**Product:** robotic lawn mower, steered by satellite, with no boundary wire

**Who and why**
- Homeowners with lawns up to 5,000 m² who don't want to lay wire.
- We build it for a large garden-tool company, which sells it under its own name and reopens our price every year. It must be quick to assemble and cheap to repair.
- Middle-priced: cost matters, but not ahead of safety or sealing.
- 20,000 a year.

**Mowing**
- Nominal cutting width 220 mm.
- Cutting height set by the machine, 40 to 90 mm. It must follow bumps without scalping.
- Climbs 40% slopes.
- Runs 1.4 h on a charge at an average draw of 76 W, from an 18 V supply.
- Covers 5,000 m² within a week, at 12 hours a day.

**Size and strength**
- At most 750 x 550 x 400 mm, to park under the existing roof.
- At most 15 kg, carried by one person. The carrying point takes 250 N upward.
- Each driven wheel and its drive stand 8 N·m when jammed.

**Existing dock**
- Two sprung contacts meet the mower's right side, 82 mm apart, 192 ± 3 mm above the ground and 216 mm from its centre line. Their fore-and-aft position is adjustable.
- Charging at 21 V, 4 A.
- A magnetic strip on the ground guides it in; the field is 0.35 mT at a height of about 70 mm.

**Safety and environment**
- IEC 60335-2-107.
- One large stop control, easy to hit from above. Pressing it or lifting the mower stops the blades, even if a sensor lead breaks.
- Notices obstacles before it touches them.
- Hosed clean: IPX5. Full sun, wet grass, winter storage at -10 °C.

**Our shop**
- We mould plastics and assemble garden machines.
- Mould tools may have up to four side slides, but no unscrewing cores. Assembly is by hand, with screwdrivers.

The designer's answer:

## What the slope and the lawn ask

At the 15 kg limit on a 40% slope, gravity pulls back with 147 × 0.371 = 55 N. Grass adds about 14 N at a rolling resistance of 0.1. On wheels of 113 mm radius that is 3.9 N·m each; at the 12.9 kg of this design it is 3.3 N·m.

At 40 rpm the mower moves at 0.47 m/s. With a 220 mm swath and a fifth lost to overlap, it cuts about 300 m² an hour, or about 420 m² a charge. Ten 18650 cells, five in series and two in parallel, give 18 V × 6 Ah = 108 Wh, which is 1.42 h at 76 W.

## Two driven wheels behind, two casters in front

Driving the rear wheels at different speeds steers the mower without a steering gear. One central caster would be cheaper. But driving forward, abreast of the cutter, 178 mm ahead of the axle, the support would then reach only 84 mm to each side. Two casters 204 mm apart make it 143 mm, so I take two.

The tyres stand 452 mm apart over their outer faces, and the body is 480 mm wide. The satellite head is the highest part, at 335 mm, so nothing else on the mower shades its antenna.

## Getting 4 N·m into a plastic wheel

A gearless hub motor would have to make the 3.9 N·m itself, out in the mud. A 100:1 planetary gearbox needs only about 0.05 N·m from its motor, at 75% efficiency. I buy 42 mm gearmotors of 30 W, rated 4.5 N·m at the wheel and 8 N·m peak. Both lie on one line inside the body, with 68 mm between their ends.

A die-cast A380 flange carries each gearbox. Its ball-bearing and needle-bearing seats are bored in one chucking, so they line up. If the rear axle took all 15 kg, each wheel would carry 74 N at 52 mm from the ball bearing. The needle bearing, 13 mm from it, then sees 74 × 52 / 13 = 296 N, which is light.

The 12 mm shaft drives through two flats. At 8 N·m they press with about 27 MPa on average, too much for wet nylon over years. A sintered stainless adapter turns the flats into a 19 mm hexagon, and the pressure on the wheel falls to about 4.5 MPa. The wheel is PA6-GF30 with an EPDM tread vulcanised on.

## A cutter that floats and stays level

Six small blades swing in three pairs under a moulded disc. A rigid bar would pass every stone's blow to the spindle; these fold back inside the disc's 92 mm radius. The motor drives the disc directly: 0.26 N·m at 2,900 rpm is 79 W, and there is no belt to seal or tension.

The motor stands in a moulded cup. A single 95 mm arm would tilt the disc by 18° at the lowest cut. Two parallel links, pinned 23 mm apart in height, keep it level. A gearmotor turns an M8 screw, whose nut lifts the cup through the 50 mm range in about 29 s. The 1.25 mm pitch locks itself, so the height holds without power. The cup only rests on the nut and can ride up over a bump: by 15 mm at the highest setting, and by more at lower ones. A shield moves with it, and its rim stands 6 mm below the blades.

Two springs carry part of the cutter's estimated 14 N. At the lowest cut that is 2 × 0.31 N/mm × 36 mm × 35/95 = 8 N, and at the highest 4 N.

## One tub for the drives and their boards

Separate boxes for drives, boards and battery would each need a lid and glands. Instead, one PP-GF30 tub and one lid close on a 4 mm silicone cord in a 3 mm groove, a squeeze of 25%. Fourteen screws hold the lid. A silicone bellows seals the moving cup. The control panel and the antenna head have seals of their own. The battery has its own rear bay and a gasketed door, so changing it doesn't open the tub.

A well in the nose puts the magnetometer board 71.5 mm above the ground, where the dock's strip can be read.

## Stopping, lifting and seeing ahead

The stop button is 41 × 84 mm and hinges ahead of its front edge. A press at its middle takes 4 to 7 N; at the front edge it rises to about 20 N. Two magnets on the lever hold two Hall switches on. A press moves them from 1 mm to about 6 mm away. No field means stop, so a lost magnet or a broken lead also stops the mower.

Each caster drops 8 mm when the nose is lifted and takes its magnet away from a switch in the same way.

Two ultrasonic sensors turn 13° inward, so their beams cross about 150 mm ahead of the nose. So far the skirt is rigid, which saves the joints and switches of a sprung one. A touch is to be read from wheel current and an inertial sensor on the main board.

## Materials and tools at 20,000 a year

This volume pays for injection moulds, so housings, links and covers are moulded, with draft on their deep walls. The tub needs three slides, for the two drive seats and the battery bay. Visible covers are mostly ASA, for the sun; the skirt is PP. The cutter's cup, links, disc and shield are PA6-GF30. With no unscrewing cores, the lift nut is tapped after moulding.

Blades are stamped from 420 stainless, hardened and ground. Shafts are turned, and caster stems bent from rod. Motors, bearings, shaft seals, cells, sensors and connectors are bought.

The wheel caps snap on. Their hooks overlap the wheel by 1.2 mm, because I estimate that wet nylon and cold polypropylene can take up to 0.6 mm of it.

## Cables, assembly and service

The motors plug into the main board inside the tub. The blade motor's leads have a free loop for the cutter's travel. Three sealed plugs on the lid serve the top, with enough slack to hold it 130 mm up while they are joined.

Drives, links, cutter and lift go into the tub first, then boards and lid. Handle, top cover, fenders, skirt and casters follow, then wheels and disc. Battery and antenna head come last. Blades, wheels, battery and head all come off without opening the sealed tub.

## Check against the brief

The model that follows doesn't yet have the changes I ask for below. They must be in it before release, the conditional ones only where they prove to be needed.

- **Size:** met, 660 × 480 × 335 mm against 750 × 550 × 400.
- **Mass:** met, 12.9 kg with battery against 15.
- **Cutting width:** met. The blades reach 82.5 + 27 = 109.5 mm from the spindle, with corners 9 mm to each side, so they sweep 2 × √(109.5² + 9²) = 219.7 mm, nominally 220 mm.
- **Cutting height:** the lift's travel gives 40 to 90 mm. Whether the cutter always sinks fully to 40 mm is to be tested.
- **40% slope:** torque met, 3.3 N·m needed against 4.5 rated. Grip on wet grass to be tested.
- **Run time:** not shown. 1.42 h at 76 W needs the cells' full 6 Ah and leaves nothing for ageing, cold or the pack's 15 V cut-off, so cells of more than 3 Ah must go in, and the run is to be tested.
- **5,000 m² in a week:** met by estimate, about 3.5 days with 2 h a charge.
- **Carrying, 250 N:** the rear handle screws see about 280 N each with the handle rigid; the sprung handle and the lid to be tested.
- **Jammed wheel, 8 N·m:** pressures are low, but the gearbox's 8 N·m peak leaves no margin, so its maker must confirm it; the whole drive to be tested.
- **Dock:** nominal contact positions met, 82 mm apart, 216 mm out and 191.5 mm high. The tolerance isn't: the 4 mm strips reach up to 193.5 mm, and the dock's contacts may stand at 195. The strips must be wider, unless the buyer shows that his contacts are broad enough. Docking and charging to be tested.
- **Stop control:** met in layout, with a large button on top and switches that read a broken lead as a stop.
- **Lifting:** missed at the rear; at the nose to be tested. The casters tell when the nose rises; if only the rear handle is raised they stay down, and the inertial sensor alone must notice. That isn't enough with feet close by: the handle must give on springs when pulled and take a magnet away from a switch of its own, which puts a moving joint into the part that carries 250 N. Its springs and travel have to be worked out, for the top cover leaves its feet only 0.6 mm to rise. A lift by a fender or wheel guard bypasses that switch, so how soon the inertial sensor then stops the blades has to be tested.
- **Obstacles and following bumps:** to be tested.
- **IPX5, sun, cold and stop time:** to be tested.
- **IEC 60335-2-107:** missed while a lift by the rear handle or a soft touch can leave the blades turning; to be tested once handle and skirt give.
- **Assembly with screwdrivers:** missed in part. Bearings are pressed in, and caster halves and cell links welded, so those units must be bought ready-made; the bellows' ear clamps need pincers and must become screw clamps.
- **Cost:** not costed, nor is the assembly timed; both must be done before release.

Weak spots:
- At the lowest cut only about 6 N of the cutter's weight is left to sink it, against a bellows that resists with about 4 N. If it hangs up, the float springs must be softer.
- The cup rests on the lift nut 106 mm from the screw, which tips the nut. The friction has to be worked out against the lift's rated 50 N; if that is too little, the nut must be longer, and its screw and frame taller, for at the lowest cut it has only 0.3 mm left below it.
- The lid's two rear screws are 168 mm apart, the longest span of the seal. Should the jet get in there, the lid's rear edge needs a stiffening rib or another screw.
- With a rigid skirt, a soft touch may go unnoticed. The mower could then push on against a child with its blades turning, so the skirt must be sprung and stop blades and wheels through switches that also read a broken lead as a stop, then let the mower back off by itself; that brings back the joints and switches I had saved, and the force that trips them has to be tested. Its springs and travel have to be worked out too, for the top cover leaves its upper edge only about 4 mm.
- At rest the stop button's springs lift its hinge by about 0.7 mm, until it meets the cover. Ribs under the cover must take up that play.

design.py (build123d, millimetres) builds the pieces and their assembly, and ends with product, the parts list, where each made piece names the folder of its shop programs. Its other words: bodies: what moves as one, the first standing still; joins: how the copies of a body hold; joints: a tree, each at 0 in the pose drawn; stops: copies that meet at the end of a range; loops: pins that close a linkage; couples: gears, screws, belts and cables; followers: pushed along until they touch; rolls: how it runs on the floor; springs: their two ends; cables: drawn only; order: each copy with the way it comes from, and how far; show: about six seconds of the product at work; along: threaded on before the wire is fixed; slings: cloth or cord fast to two bodies; yearly: how many are made in a year; spec: the ratings, loads, sizes and flows of such a product; drives: what moves each axis; tools: tool points with their payload. Part 1 of 4:

FILE: design.py
"""Robotic lawn mower with a satellite head: two driven rear wheels, two casters and a floating 220 disc.

x points forward, y to the mower's left and z up, from the ground under the middle of the rear axle.
"""

import functools
import math

from build123d import *


STOUT, WALL, THIN, RIB, DRAFT, GAP = 3.5, 3, 2.5, 1.8, 1.5, 0.4
SIDES = (-1, 1)  # right, left

# Thread-forming screws: diameter -> pilot hole, clearance hole, boss
TAPPING = {2.9: (2.3, 3.3, 6), 3.9: (3.1, 4.3, 7.6), 4.8: (3.8, 5.3, 9)}

# Axes
AXLE_Z, WHEEL_Y, WHEEL_W = 113, 226, 56
CASTER_X, CASTER_Y, TRAIL, CASTER_R, CASTER_W, CASTER_DROP = 333, 102, 25, 40, 58, 8
SPINDLE_X, CUT_Z, CUT_LOW, CUT_HIGH, FLOAT = 178, 70, 40, 90, 15
HEAD_X = -18

# Skirt; the hood and the top cover follow its outline
NOSE_PLAN = [(60, 0), (60, 237.5), (374, 237.5, 85), (487, 104, 110), (495, 0, 500)]
SKIRT_Z, SKIRT_STEP_Z, SKIRT_CREASE_Z, SKIRT_TOP = 57, 115, 139, 163
SKIRT_LEAN, SKIRT_SHOULDER, SKIRT_OPENING, SKIRT_PANEL = 6.5, 32, 42.5, 2.5
SKIRT_END = [(127, SKIRT_Z), (142, SKIRT_CREASE_Z)]
COMB_Z, TEETH, TOOTH_PITCH, TOOTH_DEPTH = 82, 12, 26, 30
SKIRT_EARS = [(222, 171, 90), (312, 171, 90), (421, 84, 25)]  # x, y, direction

# Top cover and sensor pods
COVER_IN, COVER_Z, APRON_Z, LEDGE_Z, TAIL_Z, SHELF_Z, COVER_TOP = 47, 158, 117, 178, 199, 211, 257
BAY_Y, RAMP_X, RAMP = 163, 37, 0.4
FLARE_X, APRON_Y = AXLE_Z + 5, 173  # each wheel's bay flares out only ahead of the lugs' circle
SEAM_Z, POD_TOP, POD_Y, POD_BLEND = 236, 275, 56, 6
SHOULDER_PLAN = [(-40, 0), (-40, 145), (304, 145), (281, 50), (281, 0)]  # at the pods' seam
FLANK_LEAN, BROW_LEAN = 0.75, 0.33
POD_SEAM = [(146, 256), (179, SEAM_Z)]
TAIL_PLAN = [(-109, 0), (-109, 62, 6), (-91, 80), (-91, 104, 5), (30, 104), (30, 0)]
SONAR_AT, SONAR_TURN = (274, 86, 259.5), 13
POD_SCREWS, SONAR_LEAD_AT = [(196, 74), (236, 118)], (163, 84)
COVER_SCREWS, TAIL_SCREWS = [(158, 172), (270, 174), (372, 148), (428, 36)], [(16, 114)]  # from below, and from above under the fenders

# Hood
HOOD_IN, HOOD_Z, HOOD_LIP, ARM_TOP = 38, 171, 177, 226
CROWN_CENTRE, CROWN_R, CROWN_ACROSS = (227, -138), 390, 1040
ARM_TIP, ARM_REAR_X, ARCH_Z = (127, 207), 155, 207.5
BROW = [(142, -191, 174, -161, 222), (168, -195.5, 197, -163, 224.5), (195, -196, 211.5, -164, 225.3), (222, -196, 213.5, -164, 225.3), (250, -196, 213.5, -164, 225.3),
        (277, -196, 213.5, -164, 225.3), (304, -196, 211.5, -163, 223), (330, -194.5, 196, -160, 212), (356, -185, 174, -154, 194)]  # x, lip y and z, top y and z
HOOD_SCREWS = [(172, 168, 198), (352, 146, LEDGE_Z), (412, 52, LEDGE_Z)]
RAIN_AT, RAIN_PITCH = (214, 180, 196), 8

# Rear deck, panel and buttons
DECK_PLAN = [(-110, 0), (-110, 62, 8), (-78, 94, 8), (122, 94, 8), (142, 70, 4), (142, 0)]
DECK_CREASE_Z, DECK_TOP, DECK_STEP_X, WELL_Z = 230, 256, 59, 240
DECK_SCREWS = [(-68, 79, 226), (20, 79, 230)]
PANEL_X0, PANEL_X1, PANEL_W, PANEL_T = 85, 211, 100, 3.5
PANEL_POSTS = [(x, s * 37) for x in (128, 198) for s in SIDES]
SCREEN_X, SCREEN = 182, (32, 62)
KEYS, KEY_HOLE = [(x, y) for x in (132, 150) for y in (-24, -8, 8, 24)], 13
STOP_X, STOP_SIZE, STOP_TOP, STOP_FLOOR, STOP_TRAVEL = 236, (41, 84), 273, 250, 6  # the travel is that of the rear edge
STOP_POST_Y, STOP_PIVOT, STOP_AXLE_D, STOP_BEARING_Y, LEVER_Z, STOP_SENSORS = 26, (267, 251.5), 3.3, 43, 240, [(222, s * 12) for s in SIDES]
PANEL_BOARD_TOP, TRAY_FLOOR_Z, TRAY_WELL_Z, TRAY_RIM_Z, TRAY_ENTRY_X = 245.7, 234, 228, 253, 102
TRAY_ENTRIES = {-30: ("right sonar", "right stop"), -10: ("main",), 10: ("power", "rain"), 30: ("left stop", "left sonar")}  # each grommet's y, and its leads
BUZZER_AT = (146, -34.5)
POWER_AT, POWER_SIZE = (104, 70), (33, 26)

# Charging contacts
CONTACT_AT, CONTACT_PITCH, CONTACT_OUT, CONTACT_TILT = (246, -188, 193), 82, 27, 1

# Handle, fenders and wheel guards
HANDLE_PLAN = [(-167, 0), (-167, 76, 10), (-131, 110, 12), (-91.5, 110, 4), (-91.5, 80.5), (-109.5, 62.5), (-145, 60, 6), (-145, 0)]
HANDLE_SHELF, HANDLE_SHELF_DEPTH, HANDLE_RINGS = [(-117, 52), (-114, 66), (-126, 83, 4), (-145, 65, 3), (-143, 52)], 3, [(-113, 97, 11), (-100, 97, 8)]
HANDLE_Z, HANDLE_SEAM, HANDLE_TOP = 171, 188, 205
HANDLE_SCREWS, HANDLE_FEET = [(-156, 38), (-128, 96)], [(-100, 92), (-66, 90)]
FENDER_PLAN = [(-21, 172, 5), (4, 141, 4), (62, 139, 4), (85, 163, 5), (85, 196, 6), (56, 214, 12), (-21, 216, 5)]
FENDER_TOP, FENDER_CREST_X, FENDER_R, FENDER_EDGE = 260, 8, 130, 7
FENDER_SCREWS, FENDER_RIBS = [(15, 131), (30, 131), (30, 112)], (7.5, 22.5, 38, 54)
GUARD_PROFILE = [(-157, 118, 7), (-155, 84, 45), (-134, 60, 4), (-112, 60, 2), (-134, 85, 35), (-136, 118, 2)]
GUARD_Y0, GUARD_WEB_Y, GUARD_Y1 = 125, 152, 215
GUARD_SCREWS = [(-58, 120), (-58, 86), (-37, 103)]

# Wheels
TREAD_R, LUGS, LUG_TIP_W, RIM_R, CAP_R, SPOKES = 103, 13, 6.5, 99, 89.5, 5
WHEEL_WEB_Z, HEX_AF = -13, 19

# Satellite head
HEAD_R, HEAD_RIM_Z, HEAD_EDGE_Z, HEAD_TOP = 88, 305, 320, 335
NECK_R, NECK_Z, NECK_TOP_R, NECK_TOP = 56, 268, 72, 306
LOCK_Z, LOCK_TURN, LIGHT_R, LIGHT_ANGLES = 258, -40, 60, (160, 180, 200)
HEAD_SCREW_R, HEAD_BOARD_R, HEAD_BOARD_Z, MOUNT_SCREW_R = 80, 60, 307, 38
GLAND_R, GLAND_W, GLAND_H, GLAND_RIBS = 73, 1.5, 2.8, 18  # seat of an O-ring 145.6 x 2

# Chassis
TUB_PLAN = [(-110, 0), (-110, 108, 14), (-86, 140, 14), (340, 140, 30), (402, 66, 30), (402, 0)]
FLOOR_Z, ROOF_Z, FLANGE_Z, RIM_Z, LID_Z, DOME_Z = 69, 120, 150, 156, 171, 232
TRAY_Z = ROOF_Z + STOUT
GUTTER_W, GUTTER_DEPTH, GUTTER_LEAN = 12, 4, 30
LID_SCREWS = [(-120, 84, 180), (-72, 151.5, 90), (44, 151.5, 90), (128, 151.5, 90), (246, 151.5, 90), (338, 150, 72), (413.5, 45, 0)]  # x, y, direction of the ear
GROMMET_X, LEAD_Y, VENT_AT, NUT_T = -78, {"charge": -60, "head": 66, "panel": 30}, (-78, -19), 3
GROMMETS, TWIN_Y = [(GROMMET_X, y) for y in LEAD_Y.values()], 1.3
COUPLER_X, COUPLER_Z, COUPLER_D, COUPLER_L, COUPLER_EAR = -39, 188, 13, 24, (-12, -11)
DRIVE_Y, DRIVE_HOLES, GEAR_D, GEAR_L, MOTOR_L, DRIVE_RATIO = 150, 22, 42, 52, 54, 100
BAY_X, BAY_W, BAY_H, DOOR_X = -41, 116.5, 52, -118
BAY_Z = FLOOR_Z + STOUT + BAY_H / 2
DOOR_SCREWS = [(s * 71, z) for s in SIDES for z in (80, 118)]
MAIN_POSTS, MAIN_Z = [(x, s * y) for x, y in ((-47, 50), (88, 72)) for s in SIDES], 142
NOSE_X, NOSE_WELL, NOSE_Z, FRONT_Z = 380, (36, 80), 60, 71.5
FRONT_POSTS = [(NOSE_X, s * 11) for s in SIDES]
SOCKET_Z, SOCKET_TOP, SOCKET_SCREWS, STEM_TOP, CASTER_DOME_Z = 113, 140, [(-17, -21), (17, -21)], 153, 159.5
SENSOR_EAR, SENSOR_EAR_T = (0, 16), 1.5
RAIL_X, RAIL_Y, RAIL_SCREW, RAIL_SEAT_Z = 154, 129, 85, 106

# Cutter and its lift
LINK_L, PIVOT_X, PIN_Z, PIN_D, CHEEK_Y = 95, 315, (163, 186), 4.95, 20
CUP_PIN_X = PIVOT_X - LINK_L
CUP_Z, CUP_TOP, CUP_R, CUP_LUG_Z, COLLAR_R, COLLAR_TOP = 97, 186, 33, 176, 63, 130
CUP_SCREWS, MOTOR_SCREWS = [polar(37, 60 + 120 * k) for k in range(3)], [(x * 13.5, y * 13.5) for x in SIDES for y in SIDES]
SEAT_SCREWS, SPRING_ARM, SPRING_Y = [(x, s * 33) for x in (303, 325) for s in SIDES], 35, 9
DISC_R, BLADE_R, BLADE_SIZE, BLADE_HOLE, BLADE_GAP, HUB_Z = 92, 82.5, (35, 18, 0.6), 8, 3.3, 82
SHIELD_R, SHIELD_DROP, SHIELD_SEAT_Z, SHIELD_SCREWS, LUG_X = 116.5, 6, 91, [polar(26.4, 90 * k) for k in range(4)], -59
LIFT_Y, LIFT_TOP, LIFT_ROD_X, LIFT_PITCH, MODULE, PINION_TEETH, GEAR_TEETH = -88, 198, 198, 1.25, 1, 20, 30
LIFT_MOTOR_X, ROD_Z, ROD_L = SPINDLE_X - MODULE * (PINION_TEETH + GEAR_TEETH) / 2, TRAY_Z + 1, 75
LIFT_FEET, LIFT_FOOT_Z, HOME_X, GEAR_Z = [(125, -89), (227, -89), (176, -115)], 135, 208, 204

# Battery: five 18650 cells in series, two in parallel
CELL_D, CELL_L, CELL_PITCH, PACK_SIZE, PACK_X = 18.4, 65, 18.8, (73, 114, 50), -78


# ---------------------------------------------------------------- outlines and drafted features

def slope(degrees):
    return math.tan(math.radians(degrees))


def paired(spots):
    """Each spot on the right and on the left."""
    return [(p[0], s * p[1], *p[2:]) for p in spots for s in SIDES]


def both(half):
    """The whole outline from its left half, which starts and ends on the centre line. A corner is (x, y) or (x, y, radius)."""
    ends = [[p] if p[0] != q[0] else [] for p, q in ((half[0], half[1]), (half[-1], half[-2]))]
    return ends[0] + half[1:-1] + ends[1] + [(p[0], -p[1], *p[2:]) for p in half[-2:0:-1]]


def oblong(x0, x1, y0, y1, r=0):
    return [(x0, y0, r), (x1, y0, r), (x1, y1, r), (x0, y1, r)]


def around(at, size, r=0):
    return oblong(at[0] - size[0] / 2, at[0] + size[0] / 2, at[1] - size[1] / 2, at[1] + size[1] / 2, r)


def hexagon(af):
    return [polar(af / math.sqrt(3), 60 * k) for k in range(6)]


def inward(points):
    """The inward normal of each side; side k runs from corner k to the next."""
    sides = [Vector(q[0] - p[0], q[1] - p[1]).normalized() for p, q in zip(points, points[1:] + points[:1])]
    way = math.copysign(1, sum(p[0] * q[1] - q[0] * p[1] for p, q in zip(points, points[1:] + points[:1])))
    return [Vector(-s.Y, s.X) * way for s in sides], way


def moved_in(points, by):
    """The outline with its sides moved inward, all alike or each by its own amount; corner radii stay concentric."""
    by = by if isinstance(by, list) else [by] * len(points)
    (normals, way), out = inward(points), []
    for k, p in enumerate(points):
        m, n, a, b = normals[k - 1], normals[k], by[k - 1], by[k]
        det = m.X * n.Y - m.Y * n.X
        r = max(p[2] - math.copysign(1, det * way) * (a + b) / 2, 0.6) if len(p) > 2 and p[2] else 0
        out.append((p[0] + (a * n.Y - b * m.Y) / det, p[1] + (b * m.X - a * n.X) / det, r))
    return out


def ring_of(points, z=0, plane=Plane.XY):
    """The outline as a wire of lines and corner arcs, at the height z over the plane."""
    corners = []
    for k, p in enumerate(points):
        here, before, after = (Vector(q[0], q[1], z) for q in (p, points[k - 1], points[(k + 1) % len(points)]))
        u, v, r = (before - here).normalized(), (after - here).normalized(), p[2] if len(p) > 2 else 0
        half = math.acos(u.dot(v)) / 2
        spots = [here + u * r / math.tan(half), here + (u + v).normalized() * (r / math.sin(half) - r), here + v * r / math.tan(half)] if r else [here]
        corners.append([plane.from_local_coords(s) for s in spots])
    edges = []
    for c, following in zip(corners, corners[1:] + corners[:1]):
        edges += [Edge.make_three_point_arc(*c)] if len(c) == 3 else []
        edges.append(Edge.make_line(c[-1], following[0]))
    return Wire(edges)


def stack(tiers, plane=Plane.XY, ruled=True):
    """A loft through (height, outline) tiers."""
    return Solid.make_loft([ring_of(points, z, plane) for z, points in tiers], ruled)


def prism(points, z0, z1, draft=0, plane=Plane.XY):
    """The outline, drawn from z0 to z1; with draft it narrows toward z1."""
    if draft:
        return stack([(z0, points), (z1, moved_in(points, abs(z1 - z0) * slope(draft)))], plane)
    return Solid.extrude(Face(ring_of(points, z0, plane)), plane.z_dir * (z1 - z0))


def leaning(points, at, leans, z0, z1, wall=0):
    """A body from z0 to z1 that has the outline at the height at; its sides lean in by leans (run over rise) and lie wall further in."""
    leans = leans if isinstance(leans, list) else [leans] * len(points)
    return stack([(z, moved_in(points, [t * (z - at) + wall * math.hypot(1, t) for t in leans])) for z in (z0, z1)])


def across(profile, y0=-260, y1=260, wall=0):
    """A side profile (x, z), drawn across the mower."""
    return prism(moved_in(profile, wall) if wall else profile, -y1, -y0, plane=Plane.XZ)


def beyond(a, b, c, toward, shift=0, size=400):
    """All that lies past the plane through three points, on the side of the direction toward."""
    normal = (Vector(b) - Vector(a)).cross(Vector(c) - Vector(a)).normalized()
    normal *= math.copysign(1, normal.dot(Vector(toward)))
    return prism(around((0, 0), (size, size)), shift, size / 2, plane=Plane(a, z_dir=normal))


def turned(profile, at=(0, 0, 0)):
    """A half section (r, z), revolved about z."""
    return Pos(*at) * Solid.revolve(Face(ring_of(profile, plane=Plane.XZ)), 360, Axis.Z)


def ring(bore, outside, z0, z1):
    return turned([(bore / 2, z0), (outside / 2, z0), (outside / 2, z1), (bore / 2, z1)])


def peg(at, z0, z1, d, draft=0, plane=Plane.XY):
    """A round peg of diameter d at z0, which widens toward z1 by its draft."""
    base = Plane(plane.from_local_coords((at[0], at[1], z0)), plane.x_dir, plane.z_dir * math.copysign(1, z1 - z0))
    h = abs(z1 - z0)
    return Solid.make_cone(d / 2, d / 2 + h * slope(draft), h, base) if draft else Solid.make_cylinder(d / 2, h, base)


def boss(at, tip, root, screw, plane=Plane.XY):
    return peg(at, tip, root, TAPPING[screw][2], 0.6, plane)


def pilot(at, tip, floor, screw, plane=Plane.XY):
    """A screw's pilot hole, with its lead-in and draft."""
    way, r = math.copysign(1, floor - tip), TAPPING[screw][0] / 2
    hole = turned([(0, tip - way), (r + 0.4, tip - way), (r + 0.4, tip), (r, tip + 0.5 * way), (r - abs(floor - tip) * slope(0.55), floor), (0, floor)], (at[0], at[1], 0))
    return plane.location * hole


def clearance(at, z0, z1, screw, plane=Plane.XY):
    return peg(at, z0, z1, TAPPING[screw][1], plane=plane)


def rib(a, b, tip, root, t=RIB, plane=Plane.XY):
    """A rib from a to b, t thick at its tip and drafted toward its root."""
    n = Vector(a[1] - b[1], b[0] - a[0]).normalized() * t / 2
    return prism([(p[0] + s * n.X, p[1] + s * n.Y) for p, s in ((a, 1), (b, 1), (b, -1), (a, -1))], tip, root, -0.6, plane)


def flipped(shape):
    return shape.mirror(Plane.XZ)


def shaped(*solids, within=(), less=()):
    """The union of the solids, trimmed to each body in within, less the others."""
    with BuildPart() as body:
        add(solids)
        for limit in within:
            add(limit, mode=Mode.INTERSECT)
        if less:
            add(less, mode=Mode.SUBTRACT)
    return body.part


def cut(*solids):
    add(solids, mode=Mode.SUBTRACT)


def edges_at(part, z):
    return part.edges().filter_by(lambda e: abs(e.bounding_box().min.Z - z) < 0.01 and abs(e.bounding_box().max.Z - z) < 0.01)


def flank(side, y=0):
    """The side view as a plane that faces out on that side; its coordinates are (side x -x, z)."""
    return Plane((0, side * y, 0), (-side, 0, 0), (0, side, 0))


REAR = Plane((0, 0, 0), (0, -1, 0), (-1, 0, 0))  # faces backward; its coordinates are (-y, z)


# ---------------------------------------------------------------- outer bodies; with a wall, the room inside them

def nose_plan(by, rear=NOSE_PLAN[0][0]):
    """The skirt's outline moved inward, and cut square at the rear."""
    points = moved_in(both(NOSE_PLAN), by)
    return [(rear, p[1]) if k in (0, len(points) - 1) else p for k, p in enumerate(points)]


def ramp_z(x):
    return SHELF_Z + (x - RAMP_X) * RAMP


def ramp_profile(top):
    return [(-60, 90), (-60, SHELF_Z), (RAMP_X, SHELF_Z, 20), (RAMP_X + (top - SHELF_Z) / RAMP, top, 40), (400, top), (400, 90)]


@functools.cache
def shoulder(wall):
    """The leaning flanks and the V-shaped brow that the top cover and the pods share."""
    return leaning(both(SHOULDER_PLAN), SEAM_Z, [FLANK_LEAN, BROW_LEAN, BROW_LEAN, BROW_LEAN, FLANK_LEAN, 0], 100, 290, wall)


def pod_bay(wall):
    """The room of the left pod: above its seam and outside the panel."""
    (x0, z0), (x1, z1) = POD_SEAM
    profile = [(2 * x0 - x1, 2 * z0 - z1), (x1, z1), (380, z1), (380, 310), (2 * x0 - x1, 310)]
    return shaped(across(profile, 0, 220, wall), within=[leaning(oblong(60, 400, POD_Y, 240), SEAM_Z, [-slope(1), 0, 0, 0], 220, 320, wall)])


def cover_plan():
    front = [p for p in nose_plan(COVER_IN) if p[1] >= 0][1:-1]
    return both([(-2, 0), (-2, 104), (8, BAY_Y, 8), (FLARE_X, BAY_Y, 12), (134, front[0][1], 10), *front[:2], nose_plan(COVER_IN)[3]])


@functools.cache
def cover_body(wall, bays=True):
    low = 105 - wall
    walls = leaning(cover_plan(), COVER_Z, slope(DRAFT), low, 270, wall)
    deck = shaped(shoulder(wall), within=[across(ramp_profile(COVER_TOP), wall=wall), walls])
    ledge = shaped(walls, within=[across([(120, 90), (120, LEDGE_Z), (432, LEDGE_Z), (452, 172), (452, 90)], wall=wall)])
    tail = leaning(both(TAIL_PLAN), LID_Z, slope(DRAFT), low, TAIL_Z - wall, wall)
    plinth = leaning(oblong(PANEL_X0 + 1, 200, 1 - PANEL_W / 2, PANEL_W / 2 - 1, 8), COVER_TOP, slope(DRAFT), 200, COVER_TOP - wall, wall)
    x, y, z = CONTACT_AT
    contact_pad = leaning(oblong(x - 64, x + 64, y, -140, 4), z, slope(CONTACT_TILT), 168, z + 12.5 - wall, wall)
    rain_pad = leaning(around((RAIN_AT[0], RAIN_AT[1] - 5), (24, 22), 8), RAIN_AT[2], slope(3), 170, RAIN_AT[2] - wall, wall)
    pockets = [leaning(around((STOP_X, 0), STOP_SIZE, 13), STOP_FLOOR, -slope(2), STOP_FLOOR - wall, 280, -1 - wall)]
    pockets += [leaning(around((x, y + math.copysign(10, y)), (11, 31), 4), z, -slope(2), z - wall, 240, -wall) for x, y, z in paired(HOOD_SCREWS[:1])]
    if bays:
        pockets += [pod_bay(-wall), flipped(pod_bay(-wall))]
    towers = [peg(p, p[2] - wall, 190, 15 - 2 * wall, 1) for p in paired(DECK_SCREWS)]  # under the deck
    pockets += [peg(p, LID_Z + WALL - wall, 215, 11 + 2 * wall, 1) for p in paired(TAIL_SCREWS)]  # they stand on the lid
    return shaped(deck, ledge, tail, plinth, contact_pad, rain_pad, *towers, less=pockets)


def crown(wall):
    """The hood's top: an arc across the mower, swung about an axis low under the middle."""
    x, z = CROWN_CENTRE
    r, half = CROWN_R - wall, 230
    sag = CROWN_ACROSS - wall - math.sqrt((CROWN_ACROSS - wall) ** 2 - half ** 2)
    a, b, c, d = (x, -half, z + r - sag), (x, half, z + r - sag), (x, half, z + 200), (x, -half, z + 200)
    section = Face(Wire([Edge.make_three_point_arc(a, (x, 0, z + r), b), Edge.make_line(b, c), Edge.make_line(c, d), Edge.make_line(d, a)]))
    axis = Axis((x, 0, z), (0, 1, 0))
    return Solid.revolve(section.rotate(axis, -30), 85, axis)


@functools.cache
def hood_body(wall):
    rim = nose_plan(HOOD_IN, 100)
    lip = leaning(rim, HOOD_LIP, slope(4), 160 - wall, 255, wall)
    # The flanks are convex: how far the sides, the corners and the nose have come in at each height
    rows = [(165, -7, -11, -4), (195, 11.5, 18, 6), (225, 33.5, 53, 18), (255, 59, 95, 32)]
    walls = (1.24, 1.55, 1.1)
    tiers = []
    for z, *ins in rows:
        side, corner, nose = (d + wall * w for d, w in zip(ins, walls))
        points = moved_in(rim, [side, corner, nose, nose, corner, side, 0])
        tiers.append((z, [(p[0], p[1], r and r - wall) for p, r in zip(points, (0, 42, 50, 200, 50, 42, 0))]))
    flanks = stack(tiers, ruled=False)
    shell = shaped(flanks, within=[crown(wall)])
    if not wall:
        shell = shell.fillet(16, [e for e in shell.faces().sort_by(Axis.Z)[-1].edges() if e.center().X > 110])
    shell = shaped(shell, within=[lip])
    # The right flank swells into a brow over the charging contacts
    sections = [(x, moved_in([(-130, 150), (y - (z - 150) * slope(3), 150), (y, z, 4), (top_y, top_z), (-130, top_z + 0.1)], wall)) for x, y, z, top_y, top_z in BROW]
    brow = stack(sections, Plane.YZ, ruled=False)
    tip_x, tip_z = ARM_TIP
    over_arm = [(80, tip_z - (tip_x - 80) * 0.68), (ARM_REAR_X, ARM_TOP, 6), (288, ARM_TOP, 6), (304, SEAM_Z), (304, 300), (80, 300)]
    over_arms = [across(over_arm, *span, wall=-wall) for span in ((-260, -130), (130, 260))]
    return shaped(shell, brow, less=over_arms)


@functools.cache
def skirt_body(wall):
    lean = SKIRT_LEAN / (SKIRT_CREASE_Z - SKIRT_Z)
    plan, low = nose_plan(0), SKIRT_Z - 5 - wall
    shoulder_lean = (SKIRT_SHOULDER - SKIRT_LEAN) / (SKIRT_TOP - SKIRT_CREASE_Z)
    upper = stack([(z, nose_plan(d + wall)) for z, d in ((low, lean * (low - SKIRT_Z)), (SKIRT_CREASE_Z - 0.4 * wall, SKIRT_LEAN))]
                  + [(SKIRT_TOP - wall, nose_plan(SKIRT_SHOULDER + wall * (math.hypot(1, shoulder_lean) - shoulder_lean)))])
    step = lean * (SKIRT_STEP_Z - SKIRT_Z) - SKIRT_PANEL
    panel = stack([(low, nose_plan(lean * (low - SKIRT_Z) - SKIRT_PANEL + wall, 150)), (SKIRT_STEP_Z - 0.3 * wall, nose_plan(step + wall, 150)),
                   (SKIRT_STEP_Z + 8 - 0.3 * wall, nose_plan(step + 5 + wall, 150))])
    panel_end = [(100, 30), (200, 30), (203, 85, 10), (259, 135), (100, 135)]
    ends = stack([(-y, moved_in(panel_end, by - wall)) for y, by in ((226, 9), (244, -5))], Plane.XZ)
    panel = shaped(panel, less=[ends, flipped(ends), across(oblong(100, 190, 30, 135))])
    tip = (197, 233.4, 110)
    waist = shaped(beyond(tip, (135, 220, 108), (196, 231, SKIRT_CREASE_Z), (0, 1, 0), -wall, 200), within=[beyond(tip, (135, 220, 108), (133, 234.7, 92), (0, 0, 1), -wall, 200)])
    facet = beyond((191, 205.5, SKIRT_TOP), (196, 231, SKIRT_CREASE_Z), (142, 217, 140), (0, 0, 1), -wall, 200)
    return shaped(upper, panel, less=[waist, flipped(waist), facet, flipped(facet)])


@functools.cache
def deck_body(wall):
    plan = both(DECK_PLAN)
    sides = leaning(plan, TAIL_Z, slope(3), 190 - wall, 270, wall)
    facets = leaning(moved_in(plan, (DECK_CREASE_Z - TAIL_Z) * slope(3)), DECK_CREASE_Z, [0.9, 0.24, 0.24, 0.1, 0.24, 0.24, 0.9, 1.05], 185, 262, wall)
    top = across([(-130, 150), (-130, 246), (DECK_STEP_X, DECK_TOP), (170, DECK_TOP), (170, 150)], wall=wall)
    step = shaped(leaning(both([(-130, 0), (-130, 40), (-72, 75, 4), (DECK_STEP_X - 2, 75, 2), (DECK_STEP_X - 2, 0)]), 250, -0.3, 235, 270, -wall),
                  within=[across([(-140, 241), (70, 252), (70, 280), (-140, 280)], wall=-wall)])
    well = leaning(both([(-90, 0), (-90, 36, 6), (-68, 60, 6), (50, 60, 3), (50, 0)]), WELL_Z, -0.12, WELL_Z - wall, 270, -wall)
    return shaped(sides, within=[facets, top], less=[step, well])


def deck_flutes():
    """A shallow flute runs up the facet of each rear corner."""
    (x0, y0, _), (x1, y1, _) = DECK_PLAN[1:3]
    corner = Pos((x0 + x1) / 2, (y0 + y1) / 2, DECK_CREASE_Z) * Rot(0, 0, 45)
    flute = corner * stack([(0.5, [(-9, 0), (-7, -3.2), (4, -3.2), (10, 0)]), (20, [(-3, -16), (-1, -20.8), (10, -20.8), (16, -16)])])
    return [flute, flipped(flute)]


@functools.cache
def pod_body(wall):
    inner_side = leaning(oblong(130, 400, POD_Y + GAP, 240), SEAM_Z, [slope(2), 0, 0, 0], 220, 320, wall)
    pod = shaped(shoulder(wall), within=[across(ramp_profile(POD_TOP), wall=wall), inner_side])
    if not wall:  # the blend between roof and flank
        pod = pod.fillet(POD_BLEND, [e for e in pod.edges() for box in [e.bounding_box()] if box.min.Z > SEAM_Z and box.min.Y > 110 and box.size.X > 5])
    x, y, z = SONAR_AT
    mouth = leaning([(0, -20, 2), (60, -30), (60, 26), (0, 18, 2)], z, [-0.1, 0, -0.1, -slope(1)], 245 - wall, 290, -wall)
    return shaped(pod, less=[Pos(x, y) * Rot(0, 0, -SONAR_TURN) * mouth])


# ---------------------------------------------------------------- covers

def make_top_cover():
    with BuildPart() as cover:
        add(cover_body(0))
        cut(shaped(cover_body(WALL), less=[boss(p, FLANGE_Z + WALL, 215, 4.8) - pilot(p, FLANGE_Z + WALL, 216, 4.8) for p in paired(COVER_SCREWS)]))
        # Lower edge: on the lid at the tail, an apron inboard of each wheel, and clear of the skirt at the nose
        under = [(-130, 80), (-130, LID_Z), (34, LID_Z), (40, APRON_Z, 4), (124, APRON_Z, 3), (127, COVER_Z, 8), (470, COVER_Z), (470, 80)]
        cut(shaped(across(under), less=[boss(p, FLANGE_Z + WALL, 215, 4.8) for p in paired(COVER_SCREWS)]))
        # A land blunts each apron's front edge, where it runs out on the flare
        land = prism([(APRON_Y, APRON_Z - 1), (APRON_Y + 3, COVER_Z, 8), (WHEEL_Y, COVER_Z), (WHEEL_Y, APRON_Z - 1)], FLARE_X, 140, plane=Plane.YZ)
        cut(land, flipped(land))
        # Openings for the lid's dome and the handle's feet
        cut(prism(both([(274, 0), (274, 124, 8), (350, 124, 10), (398, 60, 10), (398, 0)]), 170, 238, -1))
        cut(*[prism(oblong(-100, -80, min(s * 80.5, s * 99.5), max(s * 80.5, s * 99.5)), 165, HANDLE_SEAM + 0.2, 1) for s in SIDES])
        # Seam of the service panel in each apron
        seam = [(46, 199), (78, 196, 40), (120, 184), (120, 122), (46, 122)]
        cut(shaped(across(seam), less=[across(seam, wall=0.8), leaning(cover_plan(), COVER_Z, slope(DRAFT), 100, 270, 0.2)]))
        # Panel opening, with collars for the panel's posts
        add([peg(p, PANEL_BOARD_TOP, COVER_TOP - 1, 9.4, 1) for p in PANEL_POSTS])
        cut(prism(oblong(126, 202, -31.9, 31.9, 1.5), 248, 260), *[peg(p, PANEL_BOARD_TOP - 0.1, 260, 6.5, 0.6) for p in PANEL_POSTS])
        # The stop button: spigots for its springs, holes for its posts, two drains, and bosses for its hinge
        hinge = paired([(STOP_PIVOT[0], STOP_BEARING_Y)])
        add([peg((STOP_X, s * STOP_POST_Y), STOP_FLOOR + 4, STOP_FLOOR - 1, 11, 1) for s in SIDES] + [boss(p, STOP_BEARING_Z, COVER_TOP - 1, 2.9) for p in hinge])
        cut(*[peg((STOP_X, s * STOP_POST_Y), 245, 262, 8.3, 0.6) for s in SIDES], *[peg((STOP_X, s * 37), 240, 255, 4) for s in SIDES], *[pilot(p, STOP_BEARING_Z, COVER_TOP - WALL, 2.9) for p in hinge])
        # Screw and cable holes
        holes = paired(HOOD_SCREWS + DECK_SCREWS + [(*p, SEAM_Z) for p in POD_SCREWS])
        cut(*[clearance(p, p[2] - 4, p[2] + 1, 3.9) for p in holes], *[clearance(p, LID_Z - 1, LID_Z + 4, 4.8) for p in paired(TAIL_SCREWS)])
        cut(peg((HEAD_X, 0), 190, 220, 26), peg(POWER_AT, 225, 250, 10), *[peg(p, 236, 260, 12) for p in paired([SONAR_LEAD_AT])])
        add([boss(p, SHELF_Z - 14, SHELF_Z - 1, 3.9) for p in paired(FENDER_SCREWS)])
        cut(*[pilot(p, SHELF_Z, SHELF_Z - 12, 3.9) for p in paired(FENDER_SCREWS)])
        cut(*[peg((RAIN_AT[0] + s * RAIN_PITCH / 2, RAIN_AT[1]), 190, 200, 2.95) for s in SIDES])
        for s in SIDES:
            x = s * CONTACT_PITCH / 2
            cut(clearance((x, CONTACT_SCREW_Z), -5, 1, 2.9, CONTACT_FACE), *[prism(around((x + u, STRIP_Z), (4, 8), 1), -5, 1, plane=CONTACT_FACE) for u in STRIP_LEGS])
    return cover.part


CONTACT_FACE = Plane(CONTACT_AT, (1, 0, 0), (0, -1, slope(CONTACT_TILT)))
STRIP_Z, STRIP_LEGS, STRIP_T, STRIP_W, STRIP_LEG_L, CONTACT_SCREW_Z = -2, (-9, 13), 0.8, 4, 38, 5
STRIPS = [Pos(s * CONTACT_PITCH / 2, STRIP_Z, CONTACT_OUT) for s in SIDES]


def make_hood():
    port = around(RAIN_AT[:2], (28, 22), 10)
    with BuildPart() as hood:
        add(hood_body(0))
        posts = [boss(p, p[2], 235, 3.9) - pilot(p, p[2], 236, 3.9) for p in paired(HOOD_SCREWS)]
        cut(shaped(hood_body(WALL), less=posts + [prism(moved_in(port, -2), 211, 235, -1)]))
        cut(shaped(shoulder(-GAP), less=[boss(p, p[2], 235, 3.9) for p in paired(HOOD_SCREWS[:1])] + [across(oblong(-100, 500, 80, 196))]))
        # Lower edge: level on the left, and arched over the charging contacts on the right
        x, z = ARM_TIP
        tip = [(60, 120), (60, z + 30), (x + 42, z + 30), (x - 1, z, 6)]
        left = [*tip, (x + 38, HOOD_Z, 6), (480, HOOD_Z), (480, 120)]
        right = [*tip, (158, 179, 9), (187, ARCH_Z, 14), (311, ARCH_Z, 16), (352, 177, 14), (384, HOOD_Z, 60), (480, HOOD_Z), (480, 120)]
        cut(across(left, 0, 260), shaped(across(right, -260, 0), less=[boss((p[0], -p[1]), p[2], 235, 3.9) for p in HOOD_SCREWS]))
        cut(prism(port, 185, 235, -1))  # over the rain sensor
    return hood.part


def nose_x(y):
    """Where the skirt's front stands at the comb's height."""
    edge = ring_of(nose_plan(-0.5))
    return max(v.X for v in edge.intersect(Edge.make_line((300, y, 0), (520, y, 0))))


def make_skirt():
    rows = [(k - (TEETH - 1) / 2) * TOOTH_PITCH for k in range(TEETH)]
    front = nose_plan(SKIRT_OPENING)[1:-1]
    opening = [(40, 209), (142, 209), (191, front[0][1]), *front, (191, -front[0][1]), (142, -209), (40, -209)]
    with BuildPart() as skirt:
        add(skirt_body(0))
        cut(skirt_body(STOUT))
        # A return lip stiffens the top edge and carries the ears
        add(prism(nose_plan(SKIRT_OPENING - THIN, 196), SKIRT_TOP - 1, FLANGE_Z - WALL, 1))
        cut(prism(opening, SKIRT_TOP + 1, 125, 1))
        for x, y, turn in SKIRT_EARS:
            ear = Pos(x, y) * Rot(0, 0, turn) * prism([(-8, -11, 5), (40, -16), (40, 16), (-8, 11, 5)], FLANGE_Z - WALL, FLANGE_Z)
            ear = shaped(ear, within=[prism(nose_plan(SKIRT_OPENING - 1), 140, 160)], less=[clearance((x, y), 140, 160, 4.8)])
            add([ear, flipped(ear)])
        (x0, z0), (x1, z1) = SKIRT_END
        cut(across([(40, 30), (40, 2 * z1 - z0), (2 * x1 - x0, 2 * z1 - z0), (x0, z0, 3), (419, z0, 12), (449, COMB_Z, 8), (520, COMB_Z), (520, 30)]))
        # Comb: a swept-back tooth under each groove of the nose
        teeth = []
        for y in rows:
            x = nose_x(y) - 1.5
            side = [(x - TOOTH_DEPTH, SKIRT_TOP), (x - TOOTH_DEPTH + 2, SKIRT_Z), (x - 13, SKIRT_Z, 2), (x, COMB_Z - 2), (x, SKIRT_TOP)]
            teeth.append(shaped(rib((x - 50, y), (x + 10, y), SKIRT_Z - 1, SKIRT_TOP, 1.3), within=[across(side, y - 5, y + 5)]))
        add(shaped(*teeth, within=[skirt_body(1.2)]))
        cut(shaped(*[rib((380, y), (520, y), COMB_Z + 6, SKIRT_TOP + 1, 0.7) for y in rows], less=[skirt_body(0.5)]))
    return skirt.part


def make_deck():
    with BuildPart() as deck:
        add(deck_body(0))
        cut(shaped(deck_body(WALL), less=[boss(p, p[2], 260, 3.9) - pilot(p, p[2], 261, 3.9) for p in paired(DECK_SCREWS)]))
        add(shaped(*[rib((-66, s * 64.5), (DECK_STEP_X + 1, s * 64.5), 258, 243, THIN) for s in SIDES],
                   within=[across([(-130, 241), (-130, 246), (DECK_STEP_X, DECK_TOP), (70, 251)])]))
        # It stands on the tail, and follows the top cover's shelf and ramp
        cut(across([(-130, 150), (-130, TAIL_Z), (-2.5, TAIL_Z), (-1.5, SHELF_Z), (RAMP_X, SHELF_Z, 20), (170, ramp_z(170)), (170, 150)]))
        cut(*deck_flutes())
        cut(prism(oblong(PANEL_X0 - 0.5, 200, -PANEL_W / 2 - 0.5, PANEL_W / 2 + 0.5, 9), 225, 262, -1))
        cut(peg(POWER_AT, 250, 260, 12.3), peg((HEAD_X, 0), 230, 245, 30))
        cut(*[HEAD * clearance(p, 235, 242, 2.9) for p in MOUNT_SCREWS])
        cut(HEAD * peg(MOUNT_DRAIN, 235, 242, 5), *[peg(p, 235, 242, 5) for p in paired([(-78, 26)])])  # drains of the socket and the well
    return deck.part


HEAD = Location((HEAD_X, 0, 0), (0, 0, LOCK_TURN))
MOUNT_SCREWS, MOUNT_DRAIN = [polar(MOUNT_SCREW_R, a) for a in (0, 120, 240)], polar(MOUNT_SCREW_R, 180)
SONAR_FACE = Plane(SONAR_AT, (*polar(1, 90 - SONAR_TURN), 0), (*polar(1, -SONAR_TURN), slope(1)))


def make_left_pod():
    with BuildPart() as pod:
        add(pod_body(0))
        cut(shaped(pod_body(THIN), less=[boss(p, SEAM_Z, 280, 3.9) - pilot(p, SEAM_Z, 281, 3.9) for p in POD_SCREWS]))
        (x0, z0), (x1, z1) = POD_SEAM
        add(across([(2 * x0 - x1 + 0.8, 2 * z0 - z1), (x1 + 0.8, z1), (380, z1), (380, 310), (2 * x0 - x1, 310)]), mode=Mode.INTERSECT)
        extrude(SONAR_FACE.offset(-THIN / 2).location * Face(Wire.make_circle(9.5)), 2, (1, 0, 0), both=True, mode=Mode.SUBTRACT)
    return pod.part


def make_right_pod():
    return mirror(make_left_pod(), Plane.XZ)


def fender_arch(drop):
    """All that lies under the fender's arched top, lowered by drop."""
    x, z, r = FENDER_CREST_X, FENDER_TOP - drop, FENDER_R - drop
    end = (x + polar(r, 45)[0], z - r + polar(r, 45)[1])
    with BuildPart() as arch:
        with BuildSketch(Plane.XZ):
            with BuildLine():
                RadiusArc((x - 40, z - 3), (x, z), 268)
                RadiusArc((x, z), end, r)
                Polyline(end, (end[0], 190), (x - 40, 190), (x - 40, z - 3))
            make_face()
        extrude(amount=-230)
    return arch.part


def make_left_fender():
    with BuildPart() as fender:
        add(leaning(FENDER_PLAN, FENDER_TOP - FENDER_EDGE, slope(4), 200, 265))
        add(fender_arch(0), mode=Mode.INTERSECT)
        fillet(fender.edges().filter_by(lambda e: e.bounding_box().min.Z > 215 and e.center().Y > 205 and e.bounding_box().size.X > 5), 1.5)
        cut(shaped(fender_arch(WALL), within=[leaning(FENDER_PLAN, FENDER_TOP - FENDER_EDGE, slope(4), 195, 265, THIN)]))
        # The inner wall runs on down to a foot on the top cover
        cut(shaped(fender_arch(FENDER_EDGE), less=[leaning(oblong(5.5, 65, 100, 146), SHELF_Z, -slope(1), 180, 270)]))
        foot = [(5, SHELF_Z), (RAMP_X, SHELF_Z, 20), (62, ramp_z(62)), (62, ramp_z(62) + WALL), (RAMP_X, SHELF_Z + WALL, 17), (5, SHELF_Z + WALL)]
        add(shaped(across(foot, 100, 138.5), within=[prism([(6, 105, 4), (52, 105, 4), (62, 140), (6, 140)], 205, 230)]))
        # Gussets tie the arch and the foot to the wall
        inside = leaning(FENDER_PLAN, FENDER_TOP - FENDER_EDGE, slope(4), 195, 265, 1)
        under, over = [(130, 244), (208, 256), (208, 270), (130, 270)], [(108, 200), (108, SHELF_Z + 5), (141.5, 254), (141.5, 200)]
        for x in FENDER_RIBS:
            sag = FENDER_R - math.sqrt(FENDER_R ** 2 - (x - FENDER_CREST_X) ** 2)
            add(shaped(rib((x, 130), (x, 215), 232, 262, 1.6), within=[Pos(0, 0, -sag * 0.9) * prism(under, 0, 80, plane=Plane.YZ), fender_arch(1), inside]))
        add([shaped(rib((x, 100), (x, 145), 255, SHELF_Z + 1, 1.6), within=[prism(over, 0, 80, plane=Plane.YZ)], less=[inside]) for x in FENDER_RIBS[:3]])
        cut(across([(-30, 180), (-30, SHELF_Z), (RAMP_X, SHELF_Z, 20), (80, ramp_z(80)), (80, 180)], 90, 150))
        cut(*[clearance(p, SHELF_Z - 1, SHELF_Z + 5, 3.9) for p in FENDER_SCREWS])
    return fender.part


def make_right_fender():
    return mirror(make_left_fender(), Plane.XZ)


def handle_half(end):
    """A channel from the seam to the height end."""
    plan, way = both(HANDLE_PLAN), math.copysign(1, end - HANDLE_SEAM)
    depth = abs(end - HANDLE_SEAM)
    outer = stack([(HANDLE_SEAM, moved_in(plan, 0.4)), (HANDLE_SEAM + 0.4 * way, plan), (end - 2 * way, moved_in(plan, depth * slope(DRAFT))), (end, moved_in(plan, 2))])
    return outer, prism(moved_in(plan, WALL), HANDLE_SEAM - way, end - WALL * way, DRAFT)


def make_handle_top():
    outer, room = handle_half(HANDLE_TOP)
    with BuildPart() as handle:
        add(outer)
        # A sunken shelf at each end of the hand hole, and two rings on each root
        shelf = lambda wall: leaning(HANDLE_SHELF, HANDLE_TOP, -slope(5), HANDLE_TOP - HANDLE_SHELF_DEPTH - wall, HANDLE_TOP + 1, -wall)
        cut(shaped(room, less=[shelf(THIN), flipped(shelf(THIN))]), shelf(0), flipped(shelf(0)))
        cut(*[Pos(x, y) * ring(d - 2, d, HANDLE_TOP - 0.4, HANDLE_TOP + 1) for x, y, d in paired(HANDLE_RINGS)])
        add([boss(p, HANDLE_SEAM, HANDLE_TOP - 1, 3.9) for p in paired(HANDLE_SCREWS)])
        add([rib((-165.5, y), (-146.5, y), HANDLE_SEAM + 1, HANDLE_TOP - 2) for y in (-56, -14, 14, 56)])
        cut(*[pilot(p, HANDLE_SEAM, HANDLE_TOP - WALL, 3.9) for p in paired(HANDLE_SCREWS)])
    return handle.part


def make_handle_base():
    outer, room = handle_half(HANDLE_Z)
    with BuildPart() as handle:
        add(outer)
        # Two feet reach forward under the top cover's tail
        foot = prism(oblong(-96, -57, 81.3, 98.7, 3), HANDLE_SEAM - 0.4, HANDLE_Z, 1)
        foot_room = prism(oblong(-104, -59.2, 83.7, 96.3, 1), HANDLE_SEAM + 1, HANDLE_Z + WALL, 1)
        add([foot, flipped(foot)])
        cut(room, foot_room, flipped(foot_room))
        add([peg(p, HANDLE_SEAM, HANDLE_Z + 1, 12, 1) for p in paired(HANDLE_SCREWS)])
        add([rib((-165.5, y), (-146.5, y), HANDLE_SEAM - 1, HANDLE_Z + 2) for y in (-56, -14, 14, 56)])
        cut(*[peg(p, HANDLE_SEAM - WALL, HANDLE_Z - 1, 8.2, 1) for p in paired(HANDLE_SCREWS)])
        cut(*[clearance(p, HANDLE_Z, HANDLE_SEAM + 1, 3.9) for p in paired(HANDLE_SCREWS)], *[clearance(p, HANDLE_Z - 1, HANDLE_Z + 4, 4.8) for p in paired(HANDLE_FEET)])
    return handle.part

def make_right_wheel_guard():
    """A hollow pad behind the wheel, on a web that is screwed to the tub's side."""
    side, seam = Plane.XZ, GUARD_WEB_Y
    with BuildPart() as guard:
        add(stack([(GUARD_Y0, moved_in(GUARD_PROFILE, 0.3)), (seam, GUARD_PROFILE), (GUARD_Y1 - 3, moved_in(GUARD_PROFILE, 0.6)), (GUARD_Y1, moved_in(GUARD_PROFILE, 2.5))], side))
        web = [(-138, 117), (-90, 117), (-68, 130, 6), (-46, 130, 8), (-30, 108, 6), (-30, 96, 6), (-44, 74, 8), (-113, 66), (-124, 70), (-137, 88)]
        add(prism(web, seam, seam + STOUT, plane=side))
        ribs = [rib(a, b, seam + 15, seam + 1, 2.3, side) for a, b in (((-137, 113), (-38, 112)), ((-136, 95), (-36, 94)), ((-126, 75), (-48, 78)))]
        add(shaped(*ribs, within=[prism([(-150, -seam), (-25, -seam), (-25, -seam - 5), (-60, -seam - 15), (-150, -seam - 15)], 50, 140)]))
        cut(prism(moved_in(GUARD_PROFILE, 2.4), GUARD_Y0 - 1, GUARD_Y1 - WALL, 0.6, side))
        cut(*[clearance(p, seam - 1, seam + 4, 4.8, side) for p in GUARD_SCREWS])
    return guard.part


def make_left_wheel_guard():
    return mirror(make_right_wheel_guard(), Plane.XZ)


# ---------------------------------------------------------------- controls and contacts

PANEL_GASKET, PANEL_GASKET_W, PANEL_GASKET_T = oblong(PANEL_X0 + 2.5, PANEL_X1 - 2.5, 2.5 - PANEL_W / 2, PANEL_W / 2 - 2.5, 6.5), 4, 1.5
PANEL_GASKET_OPENING = moved_in(PANEL_GASKET, PANEL_GASKET_W)


def make_panel_gasket():
    with BuildPart() as gasket:
        add(prism(PANEL_GASKET, 0, PANEL_GASKET_T))
        cut(prism(PANEL_GASKET_OPENING, 0, PANEL_GASKET_T))
    return gasket.part


def make_panel():
    plan, top = oblong(PANEL_X0, PANEL_X1, -PANEL_W / 2, PANEL_W / 2, 9), COVER_TOP + PANEL_T
    with BuildPart() as panel:
        add(stack([(COVER_TOP, plan), (top - 1.5, moved_in(plan, 0.05)), (top, moved_in(plan, 2))]))
        add([peg(p, PANEL_BOARD_TOP + 0.1, COVER_TOP + 1, 6, 0.6) for p in PANEL_POSTS])
        cut(prism(moved_in(FOIL, -0.2), top - FOIL_RECESS, top + 1), prism(moved_in(WINDOW, -0.2), top - WINDOW_T, top + 1))
        cut(prism(moved_in(PANEL_GASKET, -0.2), COVER_TOP, COVER_TOP + 1) - prism(moved_in(PANEL_GASKET_OPENING, 0.2), COVER_TOP, COVER_TOP + 1))
        cut(prism(around((SCREEN_X, 0), SCREEN, 2), 250, 265), *[peg(p, 250, 265, KEY_HOLE) for p in KEYS])
        cut(*[pilot(p, PANEL_BOARD_TOP + 0.1, COVER_TOP, 2.9) for p in PANEL_POSTS])
    return panel.part


# Over its 13 mm hole the thin foil gives the switch's stroke at about 3.5 N
FOIL_SPLIT_X, FOIL_T, FOIL_RECESS, WINDOW_T, FOIL_Y = 161, 0.15, 0.2, 0.5, 42.7
FOIL, WINDOW = oblong(PANEL_X0 + 6.3, FOIL_SPLIT_X - 0.1, -FOIL_Y, FOIL_Y, 3.7), oblong(FOIL_SPLIT_X + 0.1, PANEL_X1 - 6.3, -FOIL_Y, FOIL_Y, 3.7)


def make_keypad_foil():
    with BuildPart() as foil:
        add(prism(FOIL, 0, FOIL_T))
    return foil.part


def make_window():
    with BuildPart() as window:
        add(prism(WINDOW, 0, WINDOW_T))
    return window.part


TRAY_PLAN, TRAY_SEAT_Z, TRAY_GASKET_T = oblong(PANEL_X0 + 5.5, PANEL_X1 - 1, -45, 45, 6), PANEL_BOARD_TOP - 4.1, 1.5
TRAY_GASKET_OPENING = moved_in(TRAY_PLAN, THIN)


def tray_body(wall):
    floor = [(80, TRAY_WELL_Z), (TRAY_ENTRY_X + 11, TRAY_WELL_Z), (TRAY_ENTRY_X + 17, TRAY_FLOOR_Z), (220, TRAY_FLOOR_Z), (220, 270), (80, 270)]
    return shaped(leaning(TRAY_PLAN, TRAY_RIM_Z, -slope(1), 220, TRAY_RIM_Z + wall, wall), within=[across(floor, wall=wall)])


def make_panel_tray():
    """Shuts the panel board in from below, against the top cover"""
    with BuildPart() as tray:
        add(tray_body(0))
        cut(shaped(tray_body(THIN), less=[peg(p, TRAY_SEAT_Z + THIN, TRAY_FLOOR_Z, 12.4, 1) for p in PANEL_POSTS]))
        cut(*[peg(p, TRAY_SEAT_Z, TRAY_FLOOR_Z - 1, 8.2, 1) for p in PANEL_POSTS], *[clearance(p, TRAY_FLOOR_Z, TRAY_RIM_Z, 2.9) for p in PANEL_POSTS])
        cut(*[peg((TRAY_ENTRY_X, y), TRAY_WELL_Z - 1, TRAY_WELL_Z + WALL, 12) for y in TRAY_ENTRIES], peg(BUZZER_AT, TRAY_FLOOR_Z - 1, TRAY_FLOOR_Z + WALL, 6))
    return tray.part


def make_tray_gasket():
    with BuildPart() as gasket:
        add(prism(TRAY_PLAN, 0, TRAY_GASKET_T))
        cut(prism(TRAY_GASKET_OPENING, 0, TRAY_GASKET_T))
    return gasket.part


LEVER_TOP, STOP_BEARING_Z = LEVER_Z + WALL, COVER_TOP - WALL - 8.5
STOP_SWING = math.degrees(math.asin(STOP_TRAVEL / (STOP_PIVOT[0] - STOP_X + STOP_SIZE[0] / 2))) - 0.04


def make_stop_button():
    low, plan = STOP_FLOOR + STOP_TRAVEL, around((0, 0), STOP_SIZE, 13)
    with BuildPart() as button:
        add(prism(plan, low, STOP_TOP, 3))
        fillet(edges_at(button, STOP_TOP), 4)
        cut(prism(moved_in(plan, THIN), low - 1, STOP_TOP - THIN, 3))
        add([peg((0, s * STOP_POST_Y), LEVER_TOP, STOP_TOP - 1, 6, 0.6) for s in SIDES] + [rib((0, -16), (0, 16), low + 6, STOP_TOP - 1, 1.4)])
        cut(*[pilot((0, s * STOP_POST_Y), LEVER_TOP, LEVER_TOP + 16, 2.9) for s in SIDES])
    return button.part


def make_stop_lever():
    """Hinges the button ahead of its front edge, so that a press anywhere swings it alike, and draws a magnet away from each sensor"""
    (x, z), half, rear = STOP_PIVOT, STOP_POST_Y + 6, STOP_SENSORS[0][0] - 4
    with BuildPart() as lever:
        add(prism([(rear, -18, 3), (STOP_X - 4, -half, 3), (x + 1.9, -half), (x + 1.9, half), (STOP_X - 4, half, 3), (rear, 18, 3)], LEVER_Z, LEVER_TOP))
        add(stack([(LEVER_TOP, around((x, 0), (3.8, 2 * half))), (z + 1.8, around((x, 0), (3.5, 2 * half + 0.25)))]))
        add([peg(STOP_PIVOT, s * (half - 1), s * (STOP_BEARING_Y - 5), STOP_AXLE_D, plane=Plane.XZ) for s in SIDES])
        add(peg((rear + 6, 0), STOP_FLOOR - WALL, LEVER_TOP - 1, 3, 1))  # rests under the pocket's floor
        cut(*[peg(p, LEVER_TOP - 2, LEVER_TOP + 1, 4.1) for p in STOP_SENSORS], *[clearance((STOP_X, s * STOP_POST_Y), LEVER_Z - 1, LEVER_TOP + 1, 2.9) for s in SIDES])
    return lever.part


def make_stop_bearing():
    """From its screw; the fork, toward -y, takes a trunnion of the lever, and the top cover closes it"""
    r, z, top = STOP_AXLE_D / 2 + 0.12, STOP_PIVOT[1], COVER_TOP - WALL
    with BuildPart() as bearing:
        add(prism([(-4.3, -10.4), (4.3, -10.4), (4.3, 4, 3), (-4.3, 4, 3)], STOP_BEARING_Z - THIN, STOP_BEARING_Z))
        add(prism(oblong(-4.3, 4.3, -10.4, -7.4), STOP_BEARING_Z, top, 0.6))
        cut(across([(-r - 0.06, top + 1), (-r, z - r, r - 0.1), (r, z - r, r - 0.1), (r + 0.06, top + 1)], -12, -6), clearance((0, 0), 240, 250, 2.9))
    return bearing.part


def make_power_key():
    with BuildPart() as key:
        add(prism(around((0, 0), POWER_SIZE, 5), 0, 7, 3))
        fillet(edges_at(key, 7), 2)
        cut(prism(around((0, 0), (POWER_SIZE[0] - 5, POWER_SIZE[1] - 5), 3), -1, 5))
    return key.part


def make_contact_holder():
    """Stands on z = 0, the top cover's face, with x along the mower."""
    with BuildPart() as holder:
        with BuildSketch():
            SlotOverall(CONTACT_PITCH + 41, 24)
        extrude(amount=WALL)
        for s in SIDES:
            x = s * CONTACT_PITCH / 2
            add(stack([(WALL - 1, around((x, 0), (38, 22), 10)), (9, around((x, 0), (36, 20), 9)), (12, around((x + 1, -0.5), (33, 14), 6)),
                       (CONTACT_OUT - 2, around((x + 2, STRIP_Z), (30, 10), 4.8)), (CONTACT_OUT, around((x + 2, STRIP_Z), (28, 8), 3.8))]))
            room = stack([(-1, around((x, 0), (33, 17), 7.5)), (8, around((x, 0), (31, 15), 6.5)), (11, around((x + 1, -0.5), (28.5, 9.5), 3.6)),
                          (CONTACT_OUT - THIN, around((x + 2, STRIP_Z), (25.5, 5.8), 2.8))])
            cut(shaped(room, less=[boss((x, CONTACT_SCREW_Z), 0, CONTACT_OUT, 2.9), rib((x, CONTACT_SCREW_Z), (x, 10), 0, 12, 4)]), pilot((x, CONTACT_SCREW_Z), 0, 8, 2.9))
        cut(*[place * make_charging_strip() for place in STRIPS])
    return holder.part


def make_charging_strip():
    """A staple: its back lies on the holder's tip, and its legs are 4 mm tabs for the leads."""
    x0, x1, t = STRIP_LEGS[0] - STRIP_T / 2, STRIP_LEGS[1] + STRIP_T / 2, STRIP_T
    with BuildPart() as strip:
        add(across([(x0, -STRIP_LEG_L), (x0, t, 2 * t), (x1, t, 2 * t), (x1, -STRIP_LEG_L), (x1 - t, -STRIP_LEG_L), (x1 - t, 0, t), (x0 + t, 0, t), (x0 + t, -STRIP_LEG_L)], -STRIP_W / 2, STRIP_W / 2))
    return strip.part


# ---------------------------------------------------------------- satellite head

def dome_section(wall):
    r = HEAD_R - 0.5 - wall
    with BuildSketch() as section:
        with BuildLine():
            Polyline((0, HEAD_TOP - wall), (0, HEAD_RIM_Z - wall), (HEAD_R - wall, HEAD_RIM_Z - wall), (r, HEAD_EDGE_Z - 0.7 * wall))
            TangentArc((0, HEAD_TOP - wall), (r, HEAD_EDGE_Z - 0.7 * wall), tangent=(1, 0))
        make_face()
        fillet(section.vertices().filter_by(lambda v: v.X > 1).sort_by(Axis.Y)[-1], 5 - wall)
    return section.sketch


def dome(wall):
    with BuildPart() as body:
        revolve(Plane.XZ * dome_section(wall), Axis.Z)
    return body.part


HEAD_SCREW_ANGLES = [30 + 60 * k for k in range(6)]
HEAD_SCREWS = [polar(HEAD_SCREW_R, a) for a in HEAD_SCREW_ANGLES]
HEAD_POSTS = [polar(HEAD_BOARD_R, 45 - LOCK_TURN + 90 * k) for k in range(4)]
LIGHTS = [polar(LIGHT_R, a - LOCK_TURN) for a in LIGHT_ANGLES]
NECK_FACE, SPIGOT_Z, LOCK_SEAT_R, LOCK_BOSS_R = NECK_TOP + THIN, WELL_Z + 8, 50.3, 61.8
MOBILE_AT, MOBILE_SIZE = (-49, 16), (7, 40)
HEAD_KEY_TURN, HEAD_KEY_TOP, PLUG_FLAT, SOCKET_FLAT = 60, SPIGOT_Z + 12, 7.4, 9.3


def past_flat(flat, z0, z1):
    """What a flat takes off a connector's barrel, or leaves standing in its hole."""
    return prism(oblong(-12, 12, flat, 14), z0, z1)


def head_key(play, tip, root):
    """The key finds its slot before the plug meets its socket."""
    return Rot(0, 0, HEAD_KEY_TURN) * rib((33 - play, 0), (43 + play, 0), tip, root, RIB + 2 * play)


def make_head_cap():
    # The seal ring slides over the O-ring on its lead-in and squeezes it onto the neck; short ribs keep the O-ring down
    bore, roof = GLAND_R + GLAND_W, NECK_FACE + GLAND_H
    seal_ring = Face(ring_of([(bore, NECK_FACE + 0.9), (bore + 0.5, NECK_FACE), (bore + 1.25, NECK_FACE), (bore + 1.5, HEAD_TOP), (bore - 0.25, HEAD_TOP)]))
    keepers = [Rot(0, 0, 360 / GLAND_RIBS * k) * rib((GLAND_R + 0.4, 0), (bore + 0.5, 0), roof, HEAD_TOP, 1.2) for k in range(GLAND_RIBS)]
    ties = [Rot(0, 0, a) * rib((bore + 0.5, 0), (HEAD_SCREW_R, 0), roof, HEAD_TOP, WALL) for a in HEAD_SCREW_ANGLES]
    with BuildPart() as cap:
        with BuildSketch(Plane.XZ):
            add(dome_section(0))
            cut(dome_section(THIN) - seal_ring)
        revolve(axis=Axis.Z)
        add(shaped(*keepers, *ties, *[boss(p, NECK_FACE, HEAD_TOP, 2.9) for p in HEAD_SCREWS], within=[dome(THIN / 2)]))
        cut(*[pilot(p, NECK_FACE, 317.5, 2.9) for p in HEAD_SCREWS], *[peg(p, 320, HEAD_TOP, 3.1) for p in LIGHTS])
    return cap.part
